Subject: PVC ball valve for 50 mm pipe

Hello,

We supply pool builders, irrigation contractors and water treatment firms. We need a hand-operated PVC ball valve for 50 mm metric pipe, about 100,000 a year. It should be a middle-priced product: cost counts, but a valve that has to be cut out costs our customers more.

The pipes are solvent cemented and carry the valve. The sockets follow ISO 727: 50.1 to 50.3 mm bore, at least 31 mm deep. The working pressure is 10 bar at 20 °C and 5 bar at 40 °C, and we test at 15 bar. The water may be chlorinated.

The valve must shut off in either direction, and stay tight when the pipe on the unpressurised side is taken away, whichever side that is. It has to come out of the line by hand, without cutting, even with an elbow right behind it. When the seals wear, the user should be able to take up the slack without new parts or special tools.

Space is short. The valve may be 170 mm long over its sockets and rise 120 mm above the pipe's centreline, under a box lid. Pipes often run side by side at 160 mm centres. Each handle must swing fully whatever its neighbours are doing, and hands must fit between the valves. We want a straight passage at least 34 mm across.

At full pressure, 120 N at the end of the handle should be enough to turn it. People also lean on handles, so it must take 250 N there against the end of its travel. Anyone should see at a glance whether it is open, and it must stay where it is left.

The maker is a plastics moulder with some lathes and mills. Their moulds have no unscrewing cores, take no walls over 10 mm, and need at least half a degree of draft on cores.

Regards,
Purchasing

## Design

**What the brief comes down to**

The hard demands pull against each other: a wide passage, a light handle, and a handle short enough for pipes at 160 mm centres. Two handles can point at each other, so each must stay under 80 mm of reach. At 120 N that allows less than 9.6 N m. The other load cases are 10 bar held for years (the program is rated at 10.3), 15 bar on test, a shut valve with one pipe missing, and 250 N on the handle at a stop. For PVC-U I use 10 MPa as the long-term design stress and about 50 MPa as the short-term strength.

**Getting the valve out of the line**

1. *A union at each end.* With only one, the valve stays cemented to the other pipe. Bolted flanges also come apart, but a standard DN40 flange is 150 mm across, which leaves 10 mm between neighbours and needs a spanner. My nuts are 100 mm across and leave 60 mm for a hand.

2. *Flat joints, so the body lifts out sideways.* Each end connector has a plain flange, and the face O-rings sit in the valve. An undone nut has to clear the union face, 43 mm from the ball's centre. Being 31 mm long, it then ends at 74 mm, still over the connector, which ends at 77 mm. An elbow behind it does no harm.

**Passage against handle force**

3. *A 38 mm bore in a 60 mm ball.* Line pressure pushes the shut ball onto its seat with about 1.4 kN (1 MPa on a 42 mm circle). The seat's face is inclined, so the friction torque is 1.4 kN / 0.71 x 0.1 x 26 mm = 5 N m. With seat preload and stem seals I design for 7 N m. Matching the pipe's 45 mm bore would scale that by (45/38)³ to 11.6 N m, which needs a 97 mm arm at 120 N. A 34 mm bore would turn more easily but loses a fifth of the area.

4. *A floating ball.* A ball on fixed trunnions rubs less, but needs a second bearing and seats that seal without its thrust. The floating ball fits the force limit on paper and presses itself onto the downstream seat, so it seals both ways. Its slot lies along the pipe when shut, which lets it shift on the stem's key.

5. *PTFE seats on EPDM O-rings.* PTFE keeps friction low, and both stand chlorinated water. The backing rings are squeezed 20% and push the seats onto the ball. When shut, 3.8 mm of sphere lies between the seat's bore and the ball's port edge, or about 2 mm where the ball lags the handle.

**Holding pressure with a pipe missing**

6. *One end wall is part of the body; the other is a screwed carrier.* A loose carrier clamped by the union would be simpler, but with that union off nothing would hold the 3.7 kN on it (1 MPa on 69 mm). Its thread has nearly three engaged turns of 3 mm pitch and sees about 3 MPa in shear.

7. *The carrier also takes up wear.* It stands 1.5 mm proud of the body, so the connector bears on it, not on the body, through half a turn of adjustment. The pulled-off handle is the key: two notches in its hub fit two dogs in the carrier's mouth.

8. *A barrel 82 mm across.* The wall is 6.5 mm at the seal bore, so hoop stress is 1 x 37.75 / 6.5 = 5.8 MPa at 10 bar and 8.7 MPa at 15. The carrier's O-ring lies on the ball's side of the thread and keeps pressure off the thinner threaded wall. A 3 mm radius joins the barrel to the fixed end wall, which takes the shut valve's thrust.

**Stem and handle**

9. *The stem goes in from inside.* It is 60 mm long and stands upright in the 68 mm chamber before it is pushed up. Its 28 mm collar can't pass the 22 mm neck, so pressure can't blow it out. Two O-rings seal it.

10. *A handle with 70 and 43 mm arms.* 7 N m takes 100 N at the long tip. Tips that face each other stay about 19 mm apart. The arms rise in a V to clear fingers over the nuts, and lie along the pipe when open.

11. *Stops between handle and body.* Two ribs in the hub meet lugs on the neck at 0 and 90 degrees, so the stop torque bypasses the stem's seals and the ball. 250 N at 70 mm is 17.5 N m, or 580 N on each rib, which bears with about 18 MPa.

**Making it at 100,000 a year**

All moulded pieces are PVC-U.

- Body: moulded between halves that part through the axis, which forms the outside threads. The seal bore and inside thread are turned; the neck, which needs a core pin (not in the model yet) to keep its moulded wall under 10 mm, is bored, and faced from inside.
- Seal carrier: moulded the same way. Its O-ring groove is skimmed, so that no seam crosses the seal.
- Union nuts: moulded on a plain core; the thread is cut, as there are no unscrewing cores.
- End connectors: moulded in a straight pull, then bored. Half a degree over 31 mm changes the diameter by 0.54 mm, and the standard allows 0.2.
- Stem: moulded; collar, journal and grooves turned.
- Handle: moulded in blue, hollow from below, with 3.2 mm walls in the arms.
- Ball: turned from hollow PVC bar, since its 11 mm wall is over the mould limit; the slot is milled.
- Seats: turned from PTFE tube.
- Bought: seven EPDM O-rings. Four are 45 x 3, two 17.5 x 2.5 and one 63 x 3.5 mm.

**Order of assembly**

1. Lay a backing O-ring and a greased seat in the body's end wall.
2. Fit two O-rings to the stem, bring it in through the open end and push it up the neck.
3. With the key along the pipe, slide the ball on, then turn both to open.
4. Fit the carrier with its O-rings and greased seat, and screw it in with the handle's hub until the ball drags slightly.
5. Push the handle on.
6. Add the union O-rings, connectors and nuts.

**Check against the brief**

- Socket: met, 50.2 mm bore and 31.2 mm deep.
- 10 bar, and 15 on test: missed at the union nuts. The barrel's plain wall meets it by sum, with 5.8 MPa of the 10 I allow; at the edge of the neck opening, a plain hole would raise that about 2.5 times, to 14.5 MPa. How far the neck's own wall lowers this peak has still to be worked out before release, and the neck thickened if it stays above 10 MPa. The whole valve is to be tested. The weakest spot is the root of the nut's last thread at the carrier's end. I estimate a local peak near 58 MPa there at working pressure, above the short-term strength, so the first samples need pressure cycling. The nut needs a rounded thread root and a thicker wall. The radius and the wall that bring the peak within the strength of PVC-U, at 10 bar for years and at 15 on test, have still to be worked out; the thicker wall narrows the 60 mm between nuts.
- 5 bar at 40 °C: missed at the nuts too. The loads halve, but a peak of 29 MPa is still above the 10 MPa I allow for years, and warm PVC-U bears less. The rest is to be tested.
- Tight both ways, and with either pipe off: provided for, to be tested.
- Out by hand, with an elbow behind: the nuts clear, but lifting is to be tested on short, stiff pipes. The union rings stand 0.65 mm proud at each end and rub as the body lifts, unless the pipes spring apart by 1.3 mm; their grooves grip them.
- Taking up wear: the carrier has 1.5 mm of travel, with the handle as key. To be tested with worn seats. Taking up evenly worn seats over the full travel shifts the ball by half of it, 0.75 mm. A slot with 0.3 mm of play on the stem's key would let the open ball shift only 0.15 mm either way, so the slot is 7.5 + 1.5 = 9 mm wide. The ball lags the handle by about 3 degrees for it, and about 2 mm of sphere still seals. Pressure from one side wears mostly the downstream seat, so a leaflet in the box, still to be written, has to tell the user to put the body back the other way round after each take-up, to keep the wear even.
- Length: met, 154 mm. Height: met, 108 mm.
- 160 mm centres: met, about 19 mm between handle tips and 60 mm between nuts.
- Passage: met, 38 mm; with its 9 mm slot, the 45 mm long ball can stand 3 degrees askew, which leaves about 35 mm straight through.
- 120 N to turn: to be tested. It holds up to 8.4 N m; dry seats could need up to 13 N m, which would miss it. The seats go in with silicone grease. If a soaked valve still takes more than 8.4 N m, seats and ports have to narrow to 34 mm round the same ball, which cuts its thrust by a fifth. The stops then have to let the handle go 3 degrees further at each end, so that the lagging ball comes to rest straight; askew, it would leave only about 31 mm of passage. That helps only while the seats are new: take-up shifts the open ball until the key touches one side of its slot, and at full travel the ball no longer lags but turns 3 degrees too far, which leaves about 31 mm again. With the narrower ports, worn valves would so miss the 34 mm, and a cure for that has still to be found. These ports cover 8.4 / 0.8 = 10.5 N m but not dry seats, so the leaflet must also ask for fresh grease at each take-up.
- 250 N at a stop: the ribs pass by sum; the handle and stem are to be tested.
- Seen at a glance: met, as the arms lie along the pipe when open and across it when shut. Stays put: by the friction of seats and stem seals, to be tested.
- Chlorinated water: met by the choice of PVC-U, PTFE and EPDM.
- Mould limits: missed as drawn. The moulded neck is solid without its core pin, and the face O-ring grooves have walls without draft; these need half a degree, or turning.
- 100,000 a year at a middle price: not costed. The turned ball and cut threads are the machine time to watch.

I haven't yet put the stronger nut, the neck's core pin or the draft of the face O-ring grooves into the model that follows. The nut as drawn could burst, and holds up the valve's release.

design.py (build123d, millimetres) builds the pieces and their assembly, and ends with product, the parts list, where each made piece names the folder of its shop programs. Its other words: bodies: what moves as one, the first standing still; joins: how the copies of a body hold; joints: a tree, each at 0 in the pose drawn; after: joints that move first; holds_by: the pair that keeps a setting, or hand, or load; stops: copies that meet at the end of a range; order: each copy with the way it comes from, and how far; show: about six seconds of the product at work; stands: false if it is held, hung or bolted down; mounted: what a wall, door or bench holds; comes_out: pulls right out; yearly: how many are made in a year; spec: the ratings, loads, sizes and flows of such a product; turn: leaves its place by turning; lead: screwed in along its way.

FILE: design.py
"""PVC-U double union ball valve for 50 mm pipe (DN40), open. The pipe's axis is X, the stem's is Z."""
from math import radians, tan

from build123d import *


DRAFT = 1
CORE_DRAFT = 0.6
PLAY = 0.3  # on the diameter of what turns or slides, on the radius of the threads
RATED_BAR, RATED_NM, RATED_GRAMS = 10.3, 7, 830
HAND_NEWTONS = 250  # full force on the long arm, against a stop

# Trapezoid threads (root radius, depth, pitch) and the x at which their ridges start
# The outside threads are moulded; the inside ones are cut, since the shop's moulds have no unscrewing core
FLANK = 15
UNION_THREAD, UNION_START, UNION_TURNS = (41, 2, 4), 20, 5
CARRIER_THREAD, CARRIER_START, CARRIER_TURNS = (35, 1.7, 3), 32.5, 3

# Body, carrier, seat, ball, stem and handle have their origin at the ball's centre
BARREL_R, GATE_D, GATE_HIGH, SEAM_HIGH = 41, 8, 0.8, 0.2
NECK_R, NECK_STEP, NECK_BLEND = 17, 43.5, 2
BODY_END = 43  # union faces of the body's closed end and of the carrier
TAKE_UP = 1.5  # the carrier stands this far proud of the body, so that connector and nut follow it as the seats are set
SPIGOT_R, NECK_TOP, LUG_R, LUG_TOP = 13.6, 62, 16.2, 60  # the neck inside the hub and the two stop lugs along it
PORT_R, WALL_X, CHAMBER_R = 19.25, 20, 33.9  # waterway and ball chamber
WALL_ROOT = 3  # radius from the barrel into the end wall, which takes the shut ball's thrust
LEDGE_Z, LEDGE_R, STEM_BORE_R = 34.5, 14.3, 11  # the ring that the stem's collar bears on, and the neck's bore
STEM_LEAD_IN, STEM_LEAD_ANGLE = 3, 14  # cone for the stem's O-rings
SEAL_BORE_R, SEAL_BORE_FROM, SEAL_BORE_TO, LEAD_IN = 34.5, 18, 26, 2.2  # for the carrier's O-ring
CHAMFER = 0.5  # on the carrier's nose and the mouths of the inside threads
WEBS, WEB, POCKET_R, POCKET_KNEE = 8, 2.5, 26.9, 31.5  # cored pockets of both union faces
BODY_POCKET = (25, 29.5, 35.5, 36)  # floor x, floor radii, outer radius at the face
CARRIER_POCKET = (28.5, 28.6, 30.2, 31.6)
# The pulled-off handle is the carrier's key: its hub enters the carrier's mouth, where two dogs meet two notches in it
DOG, DOG_LONG = 5, 5

# O-rings (bore, cord) and their grooves
STEM_RING, STEM_GROOVE, STEM_ROOT_R, STEM_RING_Z = (17.5, 2.5), 3.4, 8.95, (40, 47)
FACE_RING, FACE_GROOVE, BACK_DEEP, UNION_DEEP = (45, 3), 3.6, 2.2, 2.35
FACE_GRIP = 0.3  # the outer wall of each face groove is this much tighter than its ring, and keeps it in
CARRIER_RING, CARRIER_GROOVE, CARRIER_ROOT_R, CARRIER_RING_X = (63, 3.5), 4.2, 31.7, 24

# Ball and seats
# The ball is a smooth, solid sphere; its wall is too thick for the shop's moulds, so it is turned from hollow bar
BALL_R, BALL_END, BALL_BORE_R, BALL_EDGE = 30, 22.3, 19, 1
SLOT_Z = 22  # the slot lies square to the bore; it is wider than the key by the take-up, so that the open ball can follow its seats
SEAT_R, SEAT_BORE_R, SEAT_FRONT, SEAT_BACK = 25.15, PORT_R, 19.4, 25.5
SEAT_FLOAT = 0.2  # the seat rides on its backing ring, this far off the recess floor

# Stem
STEM_R, STEM_TOP, STEM_CORE_R, STEM_CORE_Z = STEM_BORE_R - 0.05, 83, 4.2, 33
COLLAR_R, COLLAR, SPLIT_DRAFT, STEM_FILLET = 14, 3.5, 3, 0.8
KEY, KEY_LONG, KEY_Z = 7.5, 26, SLOT_Z + 1  # the gate's vestige on the key's end clears the slot's floor
DRIVE_R, DRIVE_FLATS, DRIVE_Z = 9.5, 15, 63

# Union nut; x from its inboard face
NUT_X, NUT_LONG, NUT_R, NUT_ROOT_R = 23.5, 31, 50, 48.2
NUT_BAND, NUT_SHOULDER, NUT_HOLE_R, NUT_EDGE = 5.3, 5.5, 33.3, 0.5
NUT_RIBS, NUT_RIB, NUT_RIB_END, NUT_TURN = 12, 9.6, 21.5, 5.7
NUT_POCKET, NUT_POCKET_R, NUT_POCKET_DEEP = (2.6, 7.4), 46.2, 1.5
LIP_FILLET, NUT_TURNS = 2, 5.5  # the thread ends short of the lip, which hangs on the full wall

# End connector; x from its union face
# The socket is bored, since the shop's cores need more draft than the standard allows
SOCKET_R, SOCKET_DEEP, SOCKET_CHAMFER = 25.1, 31.2, 0.6  # ISO 727 solvent socket for 50 mm pipe: 50.1 to 50.3, at least 31 deep
CONNECTOR_LONG, CONNECTOR_R, CONNECTOR_EDGE = 34, 31.7, 1
FLANGE_R, FLANGE = 40.3, 5.5
FLANGE_ROOT = 1.2  # radius from socket and ribs into the flange; the nut's lip is chamfered to clear it
SOCKET_RIBS, SOCKET_RIB, SOCKET_RIB_R, SOCKET_RIB_END, SOCKET_TURN = 8, 4, 32.9, 21.7, 33.5

# Handle
HUB_R, HUB_Z = 20.3, 44
CREASE = [(-43, 14, 84.7), (-7.5, 19.2, 78.3), (7.5, 19.2, 78.3), (70, 7.5, 102)]  # x, half width, z; the mould parts here
RIDGE = [(-36.5, 95.7), (5.5, 94), (63, 108)]  # x, z along the crowned top
UNDERSIDE = [(-42.7, 72.6), (-7, 61.7), (7, 62.5), (68, 95.3)]
LEAN, CROWN_R = 9, 90
HANDLE_CORNER, HANDLE_EDGE, HANDLE_RIM = 2.5, 1, 1.5
HANDLE_WALL, HUB_BORE_R, BOSS_R = 3.2, 16.6, 12.5
DRIVE_PLAY, FLATS_PLAY = 0.2, 0.04  # the socket's play on the drive's diameter and across its flats
GRIP_RIB_R, GRIP = 1, 0.04  # two ribs in the socket, each this tight on the stem's taper, hold the handle on
STOP_RIB, STOP_RIB_X, STOP_RIB_Z = 5, 14, 45  # two ribs down the hub's wall meet the neck's lugs

AXIS_Z = NUT_R
RECESS_X = SEAT_BACK + SEAT_FLOAT
FACE_GROOVE_R = FACE_RING[0] / 2 + FACE_RING[1] - FACE_GRIP
OPEN_END = BODY_END - TAKE_UP
NOSE_R = SEAL_BORE_R - PLAY / 2
LIP_X = BODY_END + FLANGE - NUT_X
STOP_X = CONNECTOR_LONG - SOCKET_DEEP


def slope(run, angle=DRAFT):
    return run * tan(radians(angle))


def ring_r(ring):
    return sum(ring) / 2


def turned(*outline, axis=Axis.X):
    """A round body from its section: points (x, radius), or (radius, z) about Z."""
    with BuildPart() as ring:
        with BuildSketch(Plane.XY if axis == Axis.X else Plane.XZ):
            Polygon(*outline, align=None)
        revolve(axis=axis)
    return ring.part


def thread(size, start, turns, play=0):
    """A right-hand ridge round X that starts toward +Y; with play, the groove that it runs in."""
    root, deep, pitch = size
    flank = [(pitch / 4 + play / 2 - slope(high - deep / 2, FLANK), root + high) for high in (-0.1, deep + play)]
    with BuildPart() as half_turn:
        with BuildLine():
            Helix(pitch, pitch / 2, root, direction=(1, 0, 0))
        with BuildSketch(Plane.XZ):
            Polygon(*flank, *[(-x, r) for x, r in flank[::-1]], align=None)
        sweep(is_frenet=True)
    return [Pos(X=start + half * pitch / 2) * Rot(X=180 * half - 90) * half_turn.part for half in range(round(2 * turns))]


def port(throat_x, throat_r):
    """What the body's end wall and the carrier share: seat recess, backing groove, waterway and union groove."""
    inner, outer = FACE_GROOVE_R - FACE_GROOVE, FACE_GROOVE_R
    back_x, union_x = RECESS_X + BACK_DEEP, BODY_END - UNION_DEEP
    with BuildPart() as room:
        add(turned((WALL_X, 0), (WALL_X, outer + slope(back_x - WALL_X, CORE_DRAFT)), (back_x, outer), (back_x, inner), (RECESS_X, inner),
                   (RECESS_X, PORT_R), (throat_x, throat_r), (BODY_END, throat_r + slope(BODY_END - throat_x, CORE_DRAFT)), (BODY_END, 0)))
        add(turned((BODY_END, inner), (union_x, inner), (union_x, outer), (BODY_END, outer)))
    return room.part


def pockets(floor_x, floor_in, floor_out, outer):
    """Cored pockets between radial webs in a union face."""
    deep, narrow = BODY_END - floor_x, slope(BODY_END - POCKET_KNEE)
    with BuildPart() as room:
        add(turned((BODY_END, POCKET_R), (POCKET_KNEE, POCKET_R + narrow), (floor_x, floor_in), (floor_x, floor_out), (POCKET_KNEE, outer - narrow), (BODY_END, outer)))
        with BuildSketch(Plane.YZ.offset(floor_x)):
            with PolarLocations(floor_out, WEBS, start_angle=180 / WEBS):
                Rectangle(floor_out, WEB + 2 * slope(deep))
        extrude(amount=deep, taper=DRAFT, mode=Mode.SUBTRACT)
    return room.part


def chamber_outline():
    """The body's inside, from its end wall to its open end."""
    crest_r = CARRIER_THREAD[0] + PLAY
    return [(-WALL_X, CHAMBER_R), (SEAL_BORE_FROM - 1, CHAMBER_R + slope(WALL_X + SEAL_BORE_FROM - 1, CORE_DRAFT)), (SEAL_BORE_FROM, SEAL_BORE_R), (SEAL_BORE_TO, SEAL_BORE_R),
            (SEAL_BORE_TO + LEAD_IN, crest_r), (OPEN_END - CHAMFER, crest_r), (OPEN_END, crest_r + CHAMFER)]


def make_body(machined=True):
    inside = chamber_outline() if machined else [(-WALL_X, CHAMBER_R), (OPEN_END, CHAMBER_R + slope(WALL_X + OPEN_END, CORE_DRAFT))]
    with BuildPart() as body:
        add(turned((-BODY_END, 0), (-BODY_END, BARREL_R), (OPEN_END, BARREL_R), (OPEN_END, 0)))
        with BuildSketch(Plane.XY.offset(NECK_STEP)):
            Circle(NECK_R)
        extrude(amount=-NECK_STEP / 2, taper=-DRAFT)
        fillet(body.edges().filter_by(GeomType.BSPLINE), NECK_BLEND)
        with BuildSketch(Plane.XY.offset(NECK_STEP)):
            Circle(SPIGOT_R)
        extrude(amount=NECK_TOP - NECK_STEP, taper=CORE_DRAFT)
        # the handle's ribs swing a quarter turn between the two lugs
        with BuildSketch(Plane.XY.offset(NECK_STEP)):
            Circle(LUG_R)
            with PolarLocations(0, 2), Locations((-STOP_RIB / 2, STOP_RIB / 2)):
                Rectangle(2 * LUG_R, 2 * LUG_R, align=(Align.MIN, Align.MAX), mode=Mode.SUBTRACT)
        extrude(amount=LUG_TOP - NECK_STEP, taper=CORE_DRAFT)
        # gate pad and parting seam
        with BuildSketch(Plane.XZ.offset(BARREL_R + GATE_HIGH)):
            Circle(GATE_D / 2)
        extrude(amount=-2 * GATE_HIGH, taper=-10)
        with BuildSketch(Plane.YZ):
            with GridLocations(2 * BARREL_R, 0, 2, 1):
                RegularPolygon(SEAM_HIGH, 4)
        extrude(amount=UNION_START, both=True)
        for turn in (0, 180):
            add(thread(UNION_THREAD, UNION_START, UNION_TURNS), rotation=(0, 0, turn))
        with BuildSketch() as chamber:
            Polygon((-WALL_X, 0), *inside, (OPEN_END, 0), align=None)
            fillet(chamber.vertices().sort_by_distance(inside[0])[0], WALL_ROOT)
        revolve(axis=Axis.X, mode=Mode.SUBTRACT)
        add([port(RECESS_X, PORT_R), pockets(*BODY_POCKET)], rotation=(0, 0, 180), mode=Mode.SUBTRACT)
        if machined:
            mouth_r, under = STEM_BORE_R + slope(STEM_LEAD_IN, STEM_LEAD_ANGLE), LEDGE_Z - COLLAR
            add(turned((0, under), (LEDGE_R, under), (LEDGE_R, LEDGE_Z), (mouth_r, LEDGE_Z), (STEM_BORE_R, LEDGE_Z + STEM_LEAD_IN), (STEM_BORE_R, NECK_TOP), (0, NECK_TOP),
                       axis=Axis.Z), mode=Mode.SUBTRACT)
            add(thread(CARRIER_THREAD, CARRIER_START - CARRIER_THREAD[2], CARRIER_TURNS + 1.5, PLAY), mode=Mode.SUBTRACT)
    return body.part


def carrier_groove(stock=0):
    """The groove for the carrier's O-ring; as moulded, it has stock on its floor and flanks."""
    floor, floor_r = CARRIER_GROOVE / 2 - stock, CARRIER_ROOT_R + stock
    mouth = floor + slope(NOSE_R - floor_r, SPLIT_DRAFT)
    return [(CARRIER_RING_X + x, r) for x, r in ((-mouth, NOSE_R), (-floor, floor_r), (floor, floor_r), (mouth, NOSE_R))]


def make_carrier(stock=0):
    root_r, step_x = CARRIER_THREAD[0], SEAL_BORE_TO + LEAD_IN + TAKE_UP
    with BuildPart() as carrier:
        add(turned((WALL_X, 0), (WALL_X, NOSE_R - CHAMFER), (WALL_X + CHAMFER, NOSE_R), *carrier_groove(stock), (step_x, NOSE_R), (step_x + CHAMFER, root_r),
                   (BODY_END, root_r), (BODY_END, 0)))
        add(thread(CARRIER_THREAD, CARRIER_START, CARRIER_TURNS))
        add([port(BODY_END - DOG_LONG, BALL_BORE_R), pockets(*CARRIER_POCKET)], mode=Mode.SUBTRACT)
        # the mouth for the handle's hub, and its two dogs
        with BuildSketch(Plane.YZ.offset(BODY_END - DOG_LONG)):
            Circle(HUB_R + PLAY / 2)
            Rectangle(2 * NUT_R, DOG, mode=Mode.SUBTRACT)
        extrude(amount=DOG_LONG, taper=-CORE_DRAFT, mode=Mode.SUBTRACT)
    return carrier.part


def make_seat():
    with BuildPart() as seat:
        with BuildSketch():
            with Locations((SEAT_FRONT, SEAT_BORE_R)):
                Rectangle(SEAT_BACK - SEAT_FRONT, SEAT_R - SEAT_BORE_R, align=Align.MIN)
            Circle(BALL_R, mode=Mode.SUBTRACT)
        revolve(axis=Axis.X)
    return seat.part


def make_ball():
    with BuildPart() as ball:
        with BuildSketch() as section:
            Circle(BALL_R)
            with Locations((0, BALL_BORE_R)):
                Rectangle(2 * BALL_END, BALL_R, align=(Align.CENTER, Align.MIN), mode=Mode.INTERSECT)
            fillet(section.vertices().sort_by(Axis.Y)[2:4], BALL_EDGE)
        revolve(axis=Axis.X)
        with BuildSketch(Plane.XY.offset(SLOT_Z)):
            Rectangle(KEY + TAKE_UP, 2 * BALL_R)
        extrude(amount=BALL_R - SLOT_Z, mode=Mode.SUBTRACT)
    return ball.part


def drive(top, play=0, flats_play=0):
    """The stem's tapered drive with its two flats, or the handle's socket for it."""
    with BuildPart() as flats:
        with BuildSketch(Plane.XY.offset(DRIVE_Z)):
            Circle(DRIVE_R + play / 2)
            Rectangle(DRIVE_FLATS + flats_play, 2 * STEM_R, mode=Mode.INTERSECT)
        extrude(amount=top - DRIVE_Z, taper=CORE_DRAFT)
    return flats.part


def make_stem():
    under = LEDGE_Z - COLLAR
    grooves = [(r, z + side * STEM_GROOVE / 2) for z in STEM_RING_Z for r, side in ((STEM_R, -1), (STEM_ROOT_R, -1), (STEM_ROOT_R, 1), (STEM_R, 1))]
    with BuildPart() as stem:
        with BuildSketch(Plane.XZ) as section:
            Polygon((0, under - slope(COLLAR_R, SPLIT_DRAFT)), (COLLAR_R, under), (COLLAR_R, LEDGE_Z), (STEM_R, LEDGE_Z), *grooves, (STEM_R, DRIVE_Z), (0, DRIVE_Z), align=None)
            fillet([v for v in section.vertices() if 0 < v.X < STEM_R and v.Y < DRIVE_Z or (v.X, v.Y) == (STEM_R, LEDGE_Z)], STEM_FILLET)
        revolve(axis=Axis.Z)
        add(drive(STEM_TOP))
        chamfer(stem.faces().sort_by(Axis.Z)[-1].edges(), STEM_FILLET)
        with BuildSketch(Plane.YZ):
            with Locations((0, KEY_Z)):
                RectangleRounded(KEY_LONG, LEDGE_Z - KEY_Z - 1, 1, align=(Align.CENTER, Align.MIN))
        extrude(amount=KEY / 2, both=True, taper=DRAFT)
        with BuildSketch(Plane.XY.offset(STEM_TOP)):
            Circle(STEM_CORE_R)
        extrude(amount=STEM_CORE_Z - STEM_TOP, taper=CORE_DRAFT, mode=Mode.SUBTRACT)
    return stem.part


def make_nut(threaded=True):
    crest_r = UNION_THREAD[0] + PLAY
    mouth_r = crest_r + slope(LIP_X, CORE_DRAFT)
    with BuildPart() as grip:
        with BuildSketch(Plane.YZ):
            Circle(NUT_R)
        extrude(amount=NUT_RIB_END, taper=DRAFT)
        with BuildPart(mode=Mode.INTERSECT):
            Cylinder(NUT_R + 1, 2 * NUT_BAND, rotation=(0, 90, 0))
            with BuildSketch(Plane.YZ):
                with PolarLocations(NUT_R, NUT_RIBS):
                    Rectangle(NUT_RIB, NUT_RIB + 2 * slope(NUT_BAND))
            extrude(amount=NUT_RIB_END, taper=DRAFT)
        fillet(grip.faces().filter_by(GeomType.CONE).edges(), NUT_EDGE)
    with BuildPart() as nut:
        with BuildSketch(Plane.YZ):
            Circle(NUT_ROOT_R)
        extrude(amount=NUT_LONG, taper=DRAFT)
        fillet(nut.edges().sort_by(Axis.X)[-1], NUT_SHOULDER)
        add(grip.part)
        with BuildSketch() as inside:
            Polygon((0, 0), (0, mouth_r + CHAMFER), (CHAMFER, mouth_r), (LIP_X, crest_r), (LIP_X, NUT_HOLE_R + FLANGE_ROOT), (LIP_X + FLANGE_ROOT, NUT_HOLE_R),
                    (NUT_LONG, NUT_HOLE_R + slope(NUT_LONG - LIP_X)), (NUT_LONG, 0), align=None)
            fillet(inside.vertices().sort_by_distance((LIP_X, crest_r))[0], LIP_FILLET)
        revolve(axis=Axis.X, mode=Mode.SUBTRACT)
        fillet(nut.faces().sort_by(Axis.X)[-1].inner_wires().edges(), NUT_EDGE)
        with BuildSketch(Plane.YZ):
            with PolarLocations(NUT_POCKET_R, NUT_RIBS):
                Rectangle(*NUT_POCKET)
        extrude(amount=NUT_POCKET_DEEP, taper=3, mode=Mode.SUBTRACT)
        if threaded:
            add(thread(UNION_THREAD, UNION_START - NUT_X, NUT_TURNS, PLAY), mode=Mode.SUBTRACT)
    return nut.part


def make_connector():
    back_r, root = FLANGE_R - CONNECTOR_EDGE, (FLANGE, CONNECTOR_R + slope(CONNECTOR_LONG - FLANGE, CORE_DRAFT))
    with BuildPart() as connector:
        add(turned((0, PORT_R + slope(STOP_X)), (0, FLANGE_R), (FLANGE - CONNECTOR_EDGE, FLANGE_R - slope(FLANGE, CORE_DRAFT)), (FLANGE, back_r),
                   (FLANGE, SOCKET_R), (STOP_X, SOCKET_R), (STOP_X, PORT_R)))
        # the ribs centre the socket in the nut's lip
        with BuildSketch(Plane.YZ.offset(FLANGE)):
            with PolarLocations(SOCKET_RIB_R, SOCKET_RIBS):
                RectangleRounded(SOCKET_RIB, SOCKET_RIB, 0.6, align=(Align.MAX, Align.CENTER))
        extrude(amount=SOCKET_RIB_END - FLANGE, taper=CORE_DRAFT)
        fillet(connector.edges(Select.LAST).group_by(Axis.X)[0], FLANGE_ROOT)
        with BuildSketch() as socket:
            Polygon((STOP_X, SOCKET_R), (STOP_X, back_r), (FLANGE, back_r), root, (CONNECTOR_LONG, CONNECTOR_R), (CONNECTOR_LONG, SOCKET_R), align=None)
            fillet(socket.vertices().sort_by_distance(root)[0], FLANGE_ROOT)
        revolve(axis=Axis.X)
        fillet(connector.faces().sort_by(Axis.X)[-1].outer_wire().edges(), CONNECTOR_EDGE)
        chamfer(connector.faces().sort_by(Axis.X)[-1].inner_wires().edges(), SOCKET_CHAMFER)
    return connector.part


def facets(inset, under):
    """The planes of the handle's flanks: they lean in above the crease, and by the angle under below it."""
    for (x0, y0, z0), (x1, y1, z1) in zip(CREASE, CREASE[1:]):
        for side in (1, -1):
            for lean in (-LEAN, under):
                along, up = Vector(x1 - x0, side * (y1 - y0), z1 - z0), Vector(0, side * slope(1, lean), 1)
                yield Plane((x0, side * (y0 - inset), z0), z_dir=up.cross(along) * side)


def roof(inset):
    """What lies under the crowned top of both arms."""
    short, (valley_x, valley_z), long = RIDGE
    with BuildPart() as under:
        for x, z in (short, long):
            with BuildSketch(Plane.YZ.offset(valley_x)):
                with Locations((0, valley_z - inset - CROWN_R)):
                    Circle(CROWN_R)
            extrude(amount=CROWN_R, dir=(x - valley_x, 0, z - valley_z))
    return under.part


def hub(radius, taper):
    with BuildPart() as cone:
        with BuildSketch(Plane.XY.offset(HUB_Z)):
            Circle(radius)
        extrude(amount=RIDGE[-1][1] - HUB_Z, taper=taper)
    return cone.part

def make_handle():
    short, long = (Vector(x, z) for x, _, z in (CREASE[0], CREASE[-1]))
    bevels = [long, Vector(RIDGE[-1]) * 2 - long, Vector(RIDGE[0]) * 2 - short, short]
    with BuildPart() as room:
        with BuildSketch(Plane.XZ):
            Polygon((short.X - slope(short.Y), 0), (UNDERSIDE[-1][0] + slope(long.Y), 0), (UNDERSIDE[-1][0], long.Y + 1), *bevels[1:], align=None)
            offset(amount=-HANDLE_WALL, kind=Kind.INTERSECTION)
        extrude(amount=HUB_R, both=True)
        add(roof(HANDLE_WALL), mode=Mode.INTERSECT)
        for plane in facets(HANDLE_WALL, -CORE_DRAFT):
            split(bisect_by=plane, keep=Keep.BOTTOM)
        # the hub's wall, the stem's boss and the two stop ribs stay standing
        add(hub(HUB_R, -CORE_DRAFT) - hub(HUB_BORE_R, CORE_DRAFT), mode=Mode.SUBTRACT)
        with BuildSketch(Plane.XY.offset(DRIVE_Z)):
            Circle(BOSS_R)
        extrude(amount=long.Y - DRIVE_Z, taper=-CORE_DRAFT, mode=Mode.SUBTRACT)
        for x, z in ((STOP_RIB_X, STOP_RIB_Z), (BOSS_R - 1, DRIVE_Z)):
            with BuildSketch(Plane.XY.offset(z)):
                with PolarLocations(x, 2):
                    Rectangle(HUB_R - 1 - x, STOP_RIB + 2 * slope(z - NECK_STEP, CORE_DRAFT), align=(Align.MIN, Align.CENTER))
            extrude(amount=long.Y - z, taper=-CORE_DRAFT, mode=Mode.SUBTRACT)
    with BuildPart() as handle:
        with BuildSketch(Plane.XZ):
            Polygon(*UNDERSIDE, *bevels, align=None)
        extrude(amount=HUB_R + 1, both=True)
        add(hub(HUB_R, -CORE_DRAFT))
        add(roof(0), mode=Mode.INTERSECT)
        for plane in facets(0, CORE_DRAFT):
            split(bisect_by=plane, keep=Keep.BOTTOM)
        # the tips' corners, the top's edges and the arms' lower rims
        fillet([e for e in handle.edges() if abs(e.center().Y) > 1 and not RIDGE[0][0] < e.center().X < RIDGE[-1][0]], HANDLE_CORNER)
        tops = handle.faces().filter_by(lambda f: f.normal_at().Z > 0.9)
        fillet(tops.edges().filter_by(GeomType.CIRCLE, reverse=True), HANDLE_EDGE)
        rims = handle.faces().filter_by(lambda f: -0.99 < f.normal_at().Z < -0.8)
        fillet([e for e in rims.edges() if abs(e.center().X) > HUB_R + 1], HANDLE_RIM)
        socket_top = RIDGE[1][1] - HANDLE_WALL
        add([room.part, drive(socket_top, DRIVE_PLAY, FLATS_PLAY)], mode=Mode.SUBTRACT)
        with BuildSketch(Plane.XY.offset(DRIVE_Z)):
            with PolarLocations(DRIVE_R - GRIP + GRIP_RIB_R, 2, start_angle=90):
                Circle(GRIP_RIB_R)
        extrude(amount=socket_top - DRIVE_Z, taper=-CORE_DRAFT)
        # notches for the carrier's dogs
        with BuildSketch(Plane.XY.offset(HUB_Z)):
            with PolarLocations(BALL_BORE_R - PLAY, 2):
                Rectangle(DOG, DOG + PLAY, align=(Align.MIN, Align.CENTER))
        extrude(amount=DOG_LONG, taper=DRAFT, mode=Mode.SUBTRACT)
    return handle.part


def make_o_ring(ring):
    with BuildPart() as o_ring:
        Torus(ring_r(ring), ring[1] / 2)
    return o_ring.part


if __name__ == "__main__":
    centre, upright = Pos(Z=AXIS_Z), Rot(Y=90)
    ends = [Rot(Z=180), Rot(Z=0)]
    nut, connector, seat = make_nut(), make_connector(), make_seat()
    stem_ring, face_ring = make_o_ring(STEM_RING), make_o_ring(FACE_RING)
    assembly = Compound(children=[
        centre * make_body(),  # Body-1
        centre * make_ball(),  # Ball-1
        centre * make_stem(),  # Stem-1
        centre * make_handle(),  # Handle-1
        centre * make_carrier(),  # Seal carrier-1
        *[centre * end * seat for end in ends],  # Seat
        *[centre * Rot(X=-NUT_TURN) * end * Pos(X=NUT_X) * nut for end in ends],  # Union nut
        *[centre * Rot(X=SOCKET_TURN) * end * Pos(X=BODY_END) * connector for end in ends],  # End connector
        *[centre * Pos(Z=z) * stem_ring for z in STEM_RING_Z],  # Stem O-ring
        *[centre * end * Pos(X=(SEAT_BACK + RECESS_X + BACK_DEEP) / 2) * upright * face_ring for end in ends],  # Backing O-ring
        *[centre * end * Pos(X=BODY_END - UNION_DEEP / 2) * upright * face_ring for end in ends],  # Union O-ring
        centre * Pos(X=CARRIER_RING_X) * upright * make_o_ring(CARRIER_RING),  # Carrier O-ring-1
    ])

GREY = "#2b2d33 plastic"
MOUTH_X = BODY_END + CONNECTOR_LONG
CENTRE = [0, 0, AXIS_Z]
UNDONE = {"near union": 360 * UNION_TURNS, "far union": 360 * UNION_TURNS}


def o_ring(ring):
    return {"bought": f"ORING {ring[0]}x{ring[1]}", "material": "rubber EPDM", "finish": "black rubber"}


product = {
    "name": "PVC-U double union ball valve, 50 mm",
    "yearly": 100000,
    "pieces": {
        "Body": {"folder": "body", "material": "PVC", "finish": GREY},
        "Ball": {"folder": "ball", "material": "PVC", "finish": GREY},
        "Stem": {"folder": "stem", "material": "PVC", "finish": GREY},
        "Handle": {"folder": "handle", "material": "PVC", "finish": "#1670d2 plastic"},
        "Seal carrier": {"folder": "seal_carrier", "material": "PVC", "finish": GREY},
        "Seat": {"folder": "seat", "material": "PTFE", "finish": "white plastic"},
        "Union nut": {"folder": "union_nut", "material": "PVC", "finish": GREY},
        "End connector": {"folder": "end_connector", "material": "PVC", "finish": GREY},
        "Stem O-ring": o_ring(STEM_RING),
        "Backing O-ring": o_ring(FACE_RING),
        "Union O-ring": o_ring(FACE_RING),
        "Carrier O-ring": o_ring(CARRIER_RING),
    },
    # The ball turns with the stem, but floats on the key between its seats
    "bodies": {"pipes": ["End connector-1", "End connector-2"], "near nut": ["Union nut-1"], "far nut": ["Union nut-2"],
               "body": ["Body-1", "Seat-1", "Backing O-ring-1", "Union O-ring-1"],
               "carrier": ["Seal carrier-1", "Seat-2", "Backing O-ring-2", "Union O-ring-2", "Carrier O-ring-1"],
               "rotor": ["Handle-1", "Stem-1", "Ball-1", "Stem O-ring-1", "Stem O-ring-2"]},
    "joins": [["Handle-1", "Stem-1", "press"]],
    "joints": [*[{"name": f"{end} union", "type": "screw", "on": "pipes", "moves": f"{end} nut", "at": CENTRE, "axis": [way, 0, 0], "pitch": UNION_THREAD[2],
                  "range": [0, 360 * UNION_TURNS], "comes_out": True} for end, way in (("near", -1), ("far", 1))],
               {"name": "lift out", "type": "slide", "on": "pipes", "moves": "body", "at": CENTRE, "axis": [0, 0, 1], "range": [0, 2 * NUT_R], "comes_out": True, "after": UNDONE,
                "holds_by": ["Union O-ring-1", "End connector-1"]},
               {"name": "seat setting", "type": "screw", "on": "body", "moves": "carrier", "at": CENTRE, "axis": [1, 0, 0], "pitch": CARRIER_THREAD[2],
                "range": [0, 360 * (CARRIER_TURNS + 1)], "comes_out": True, "after": {**UNDONE, "lift out": 2 * NUT_R}},
               {"name": "valve", "type": "hinge", "on": "body", "moves": "rotor", "at": CENTRE, "axis": [0, 0, -1], "range": [0, 90],
                "holds_by": ["Seat-1", "Ball-1"]}],  # both seats and the stem's O-rings drag
    "stops": [{"joint": "valve", "at": angle, "between": ["Handle-1", "Body-1"]} for angle in (0, 90)],
    "order": [
        {"put": ["Body-1"]},
        {"put": ["Backing O-ring-1"], "from": [1, 0, 0], "travel": 80},
        {"put": ["Seat-1"], "from": [1, 0, 0], "travel": 80},
        {"group": "stem", "steps": [{"put": ["Stem-1"]}, *[{"put": [f"Stem O-ring-{copy}"], "from": [0, 0, 1], "travel": 55} for copy in (1, 2)]]},
        {"put": ["@stem"], "path": [[0, 0, -(STEM_TOP + KEY_Z) / 2], [70, 0, 0]]},
        {"put": ["Ball-1"], "turn": {"at": CENTRE, "axis": [0, 0, -1], "angle": 90}, "from": [1, 0, 0], "travel": 80},
        {"group": "carrier", "steps": [{"put": ["Seal carrier-1"]}, *[{"put": [copy], "from": [-1, 0, 0], "travel": 15} for copy in ("Carrier O-ring-1", "Backing O-ring-2", "Seat-2")]]},
        {"put": ["@carrier"], "from": [1, 0, 0], "travel": 30, "lead": CARRIER_THREAD[2], "at": CENTRE},
        {"put": ["Handle-1"], "from": [0, 0, 1], "travel": 50},
        *[{"put": [f"{piece}-{copy}"], "from": [way, 0, 0], "travel": 60} for copy, way in ((1, -1), (2, 1)) for piece in ("Union O-ring", "End connector")],
        *[{"put": [f"Union nut-{copy}"], "from": [way, 0, 0], "travel": 60, "lead": UNION_THREAD[2], "at": CENTRE} for copy, way in ((1, -1), (2, 1))],
    ],
    "show": [{"move": {"valve": 90}, "seconds": 2}, {"move": {"near union": 360}, "seconds": 1}, {"move": {"near union": 0}, "seconds": 1}, {"move": {"valve": 0}, "seconds": 2}],
    "stands": False,
    "mounted": ["End connector-1", "End connector-2"],  # cemented to the pipes, which carry the valve
    "spec": {
        "size": [2 * MOUTH_X, 2 * NUT_R, AXIS_Z + RIDGE[-1][1]],
        "grams": RATED_GRAMS,
        "flows": [{"of": "water", "bar": RATED_BAR, "in": [2 - MOUTH_X, 0, AXIS_Z], "out": [MOUTH_X - 2, 0, AXIS_Z], "open": {"valve": 0}, "shut": {"valve": 90}, "bore": 2 * BALL_BORE_R}],
        "loads": [{"in": "Body-1", "bar": RATED_BAR}, {"joint": "valve", "newton_metres": RATED_NM}, {"joint": "valve", "newtons": HAND_NEWTONS}],
    },
}
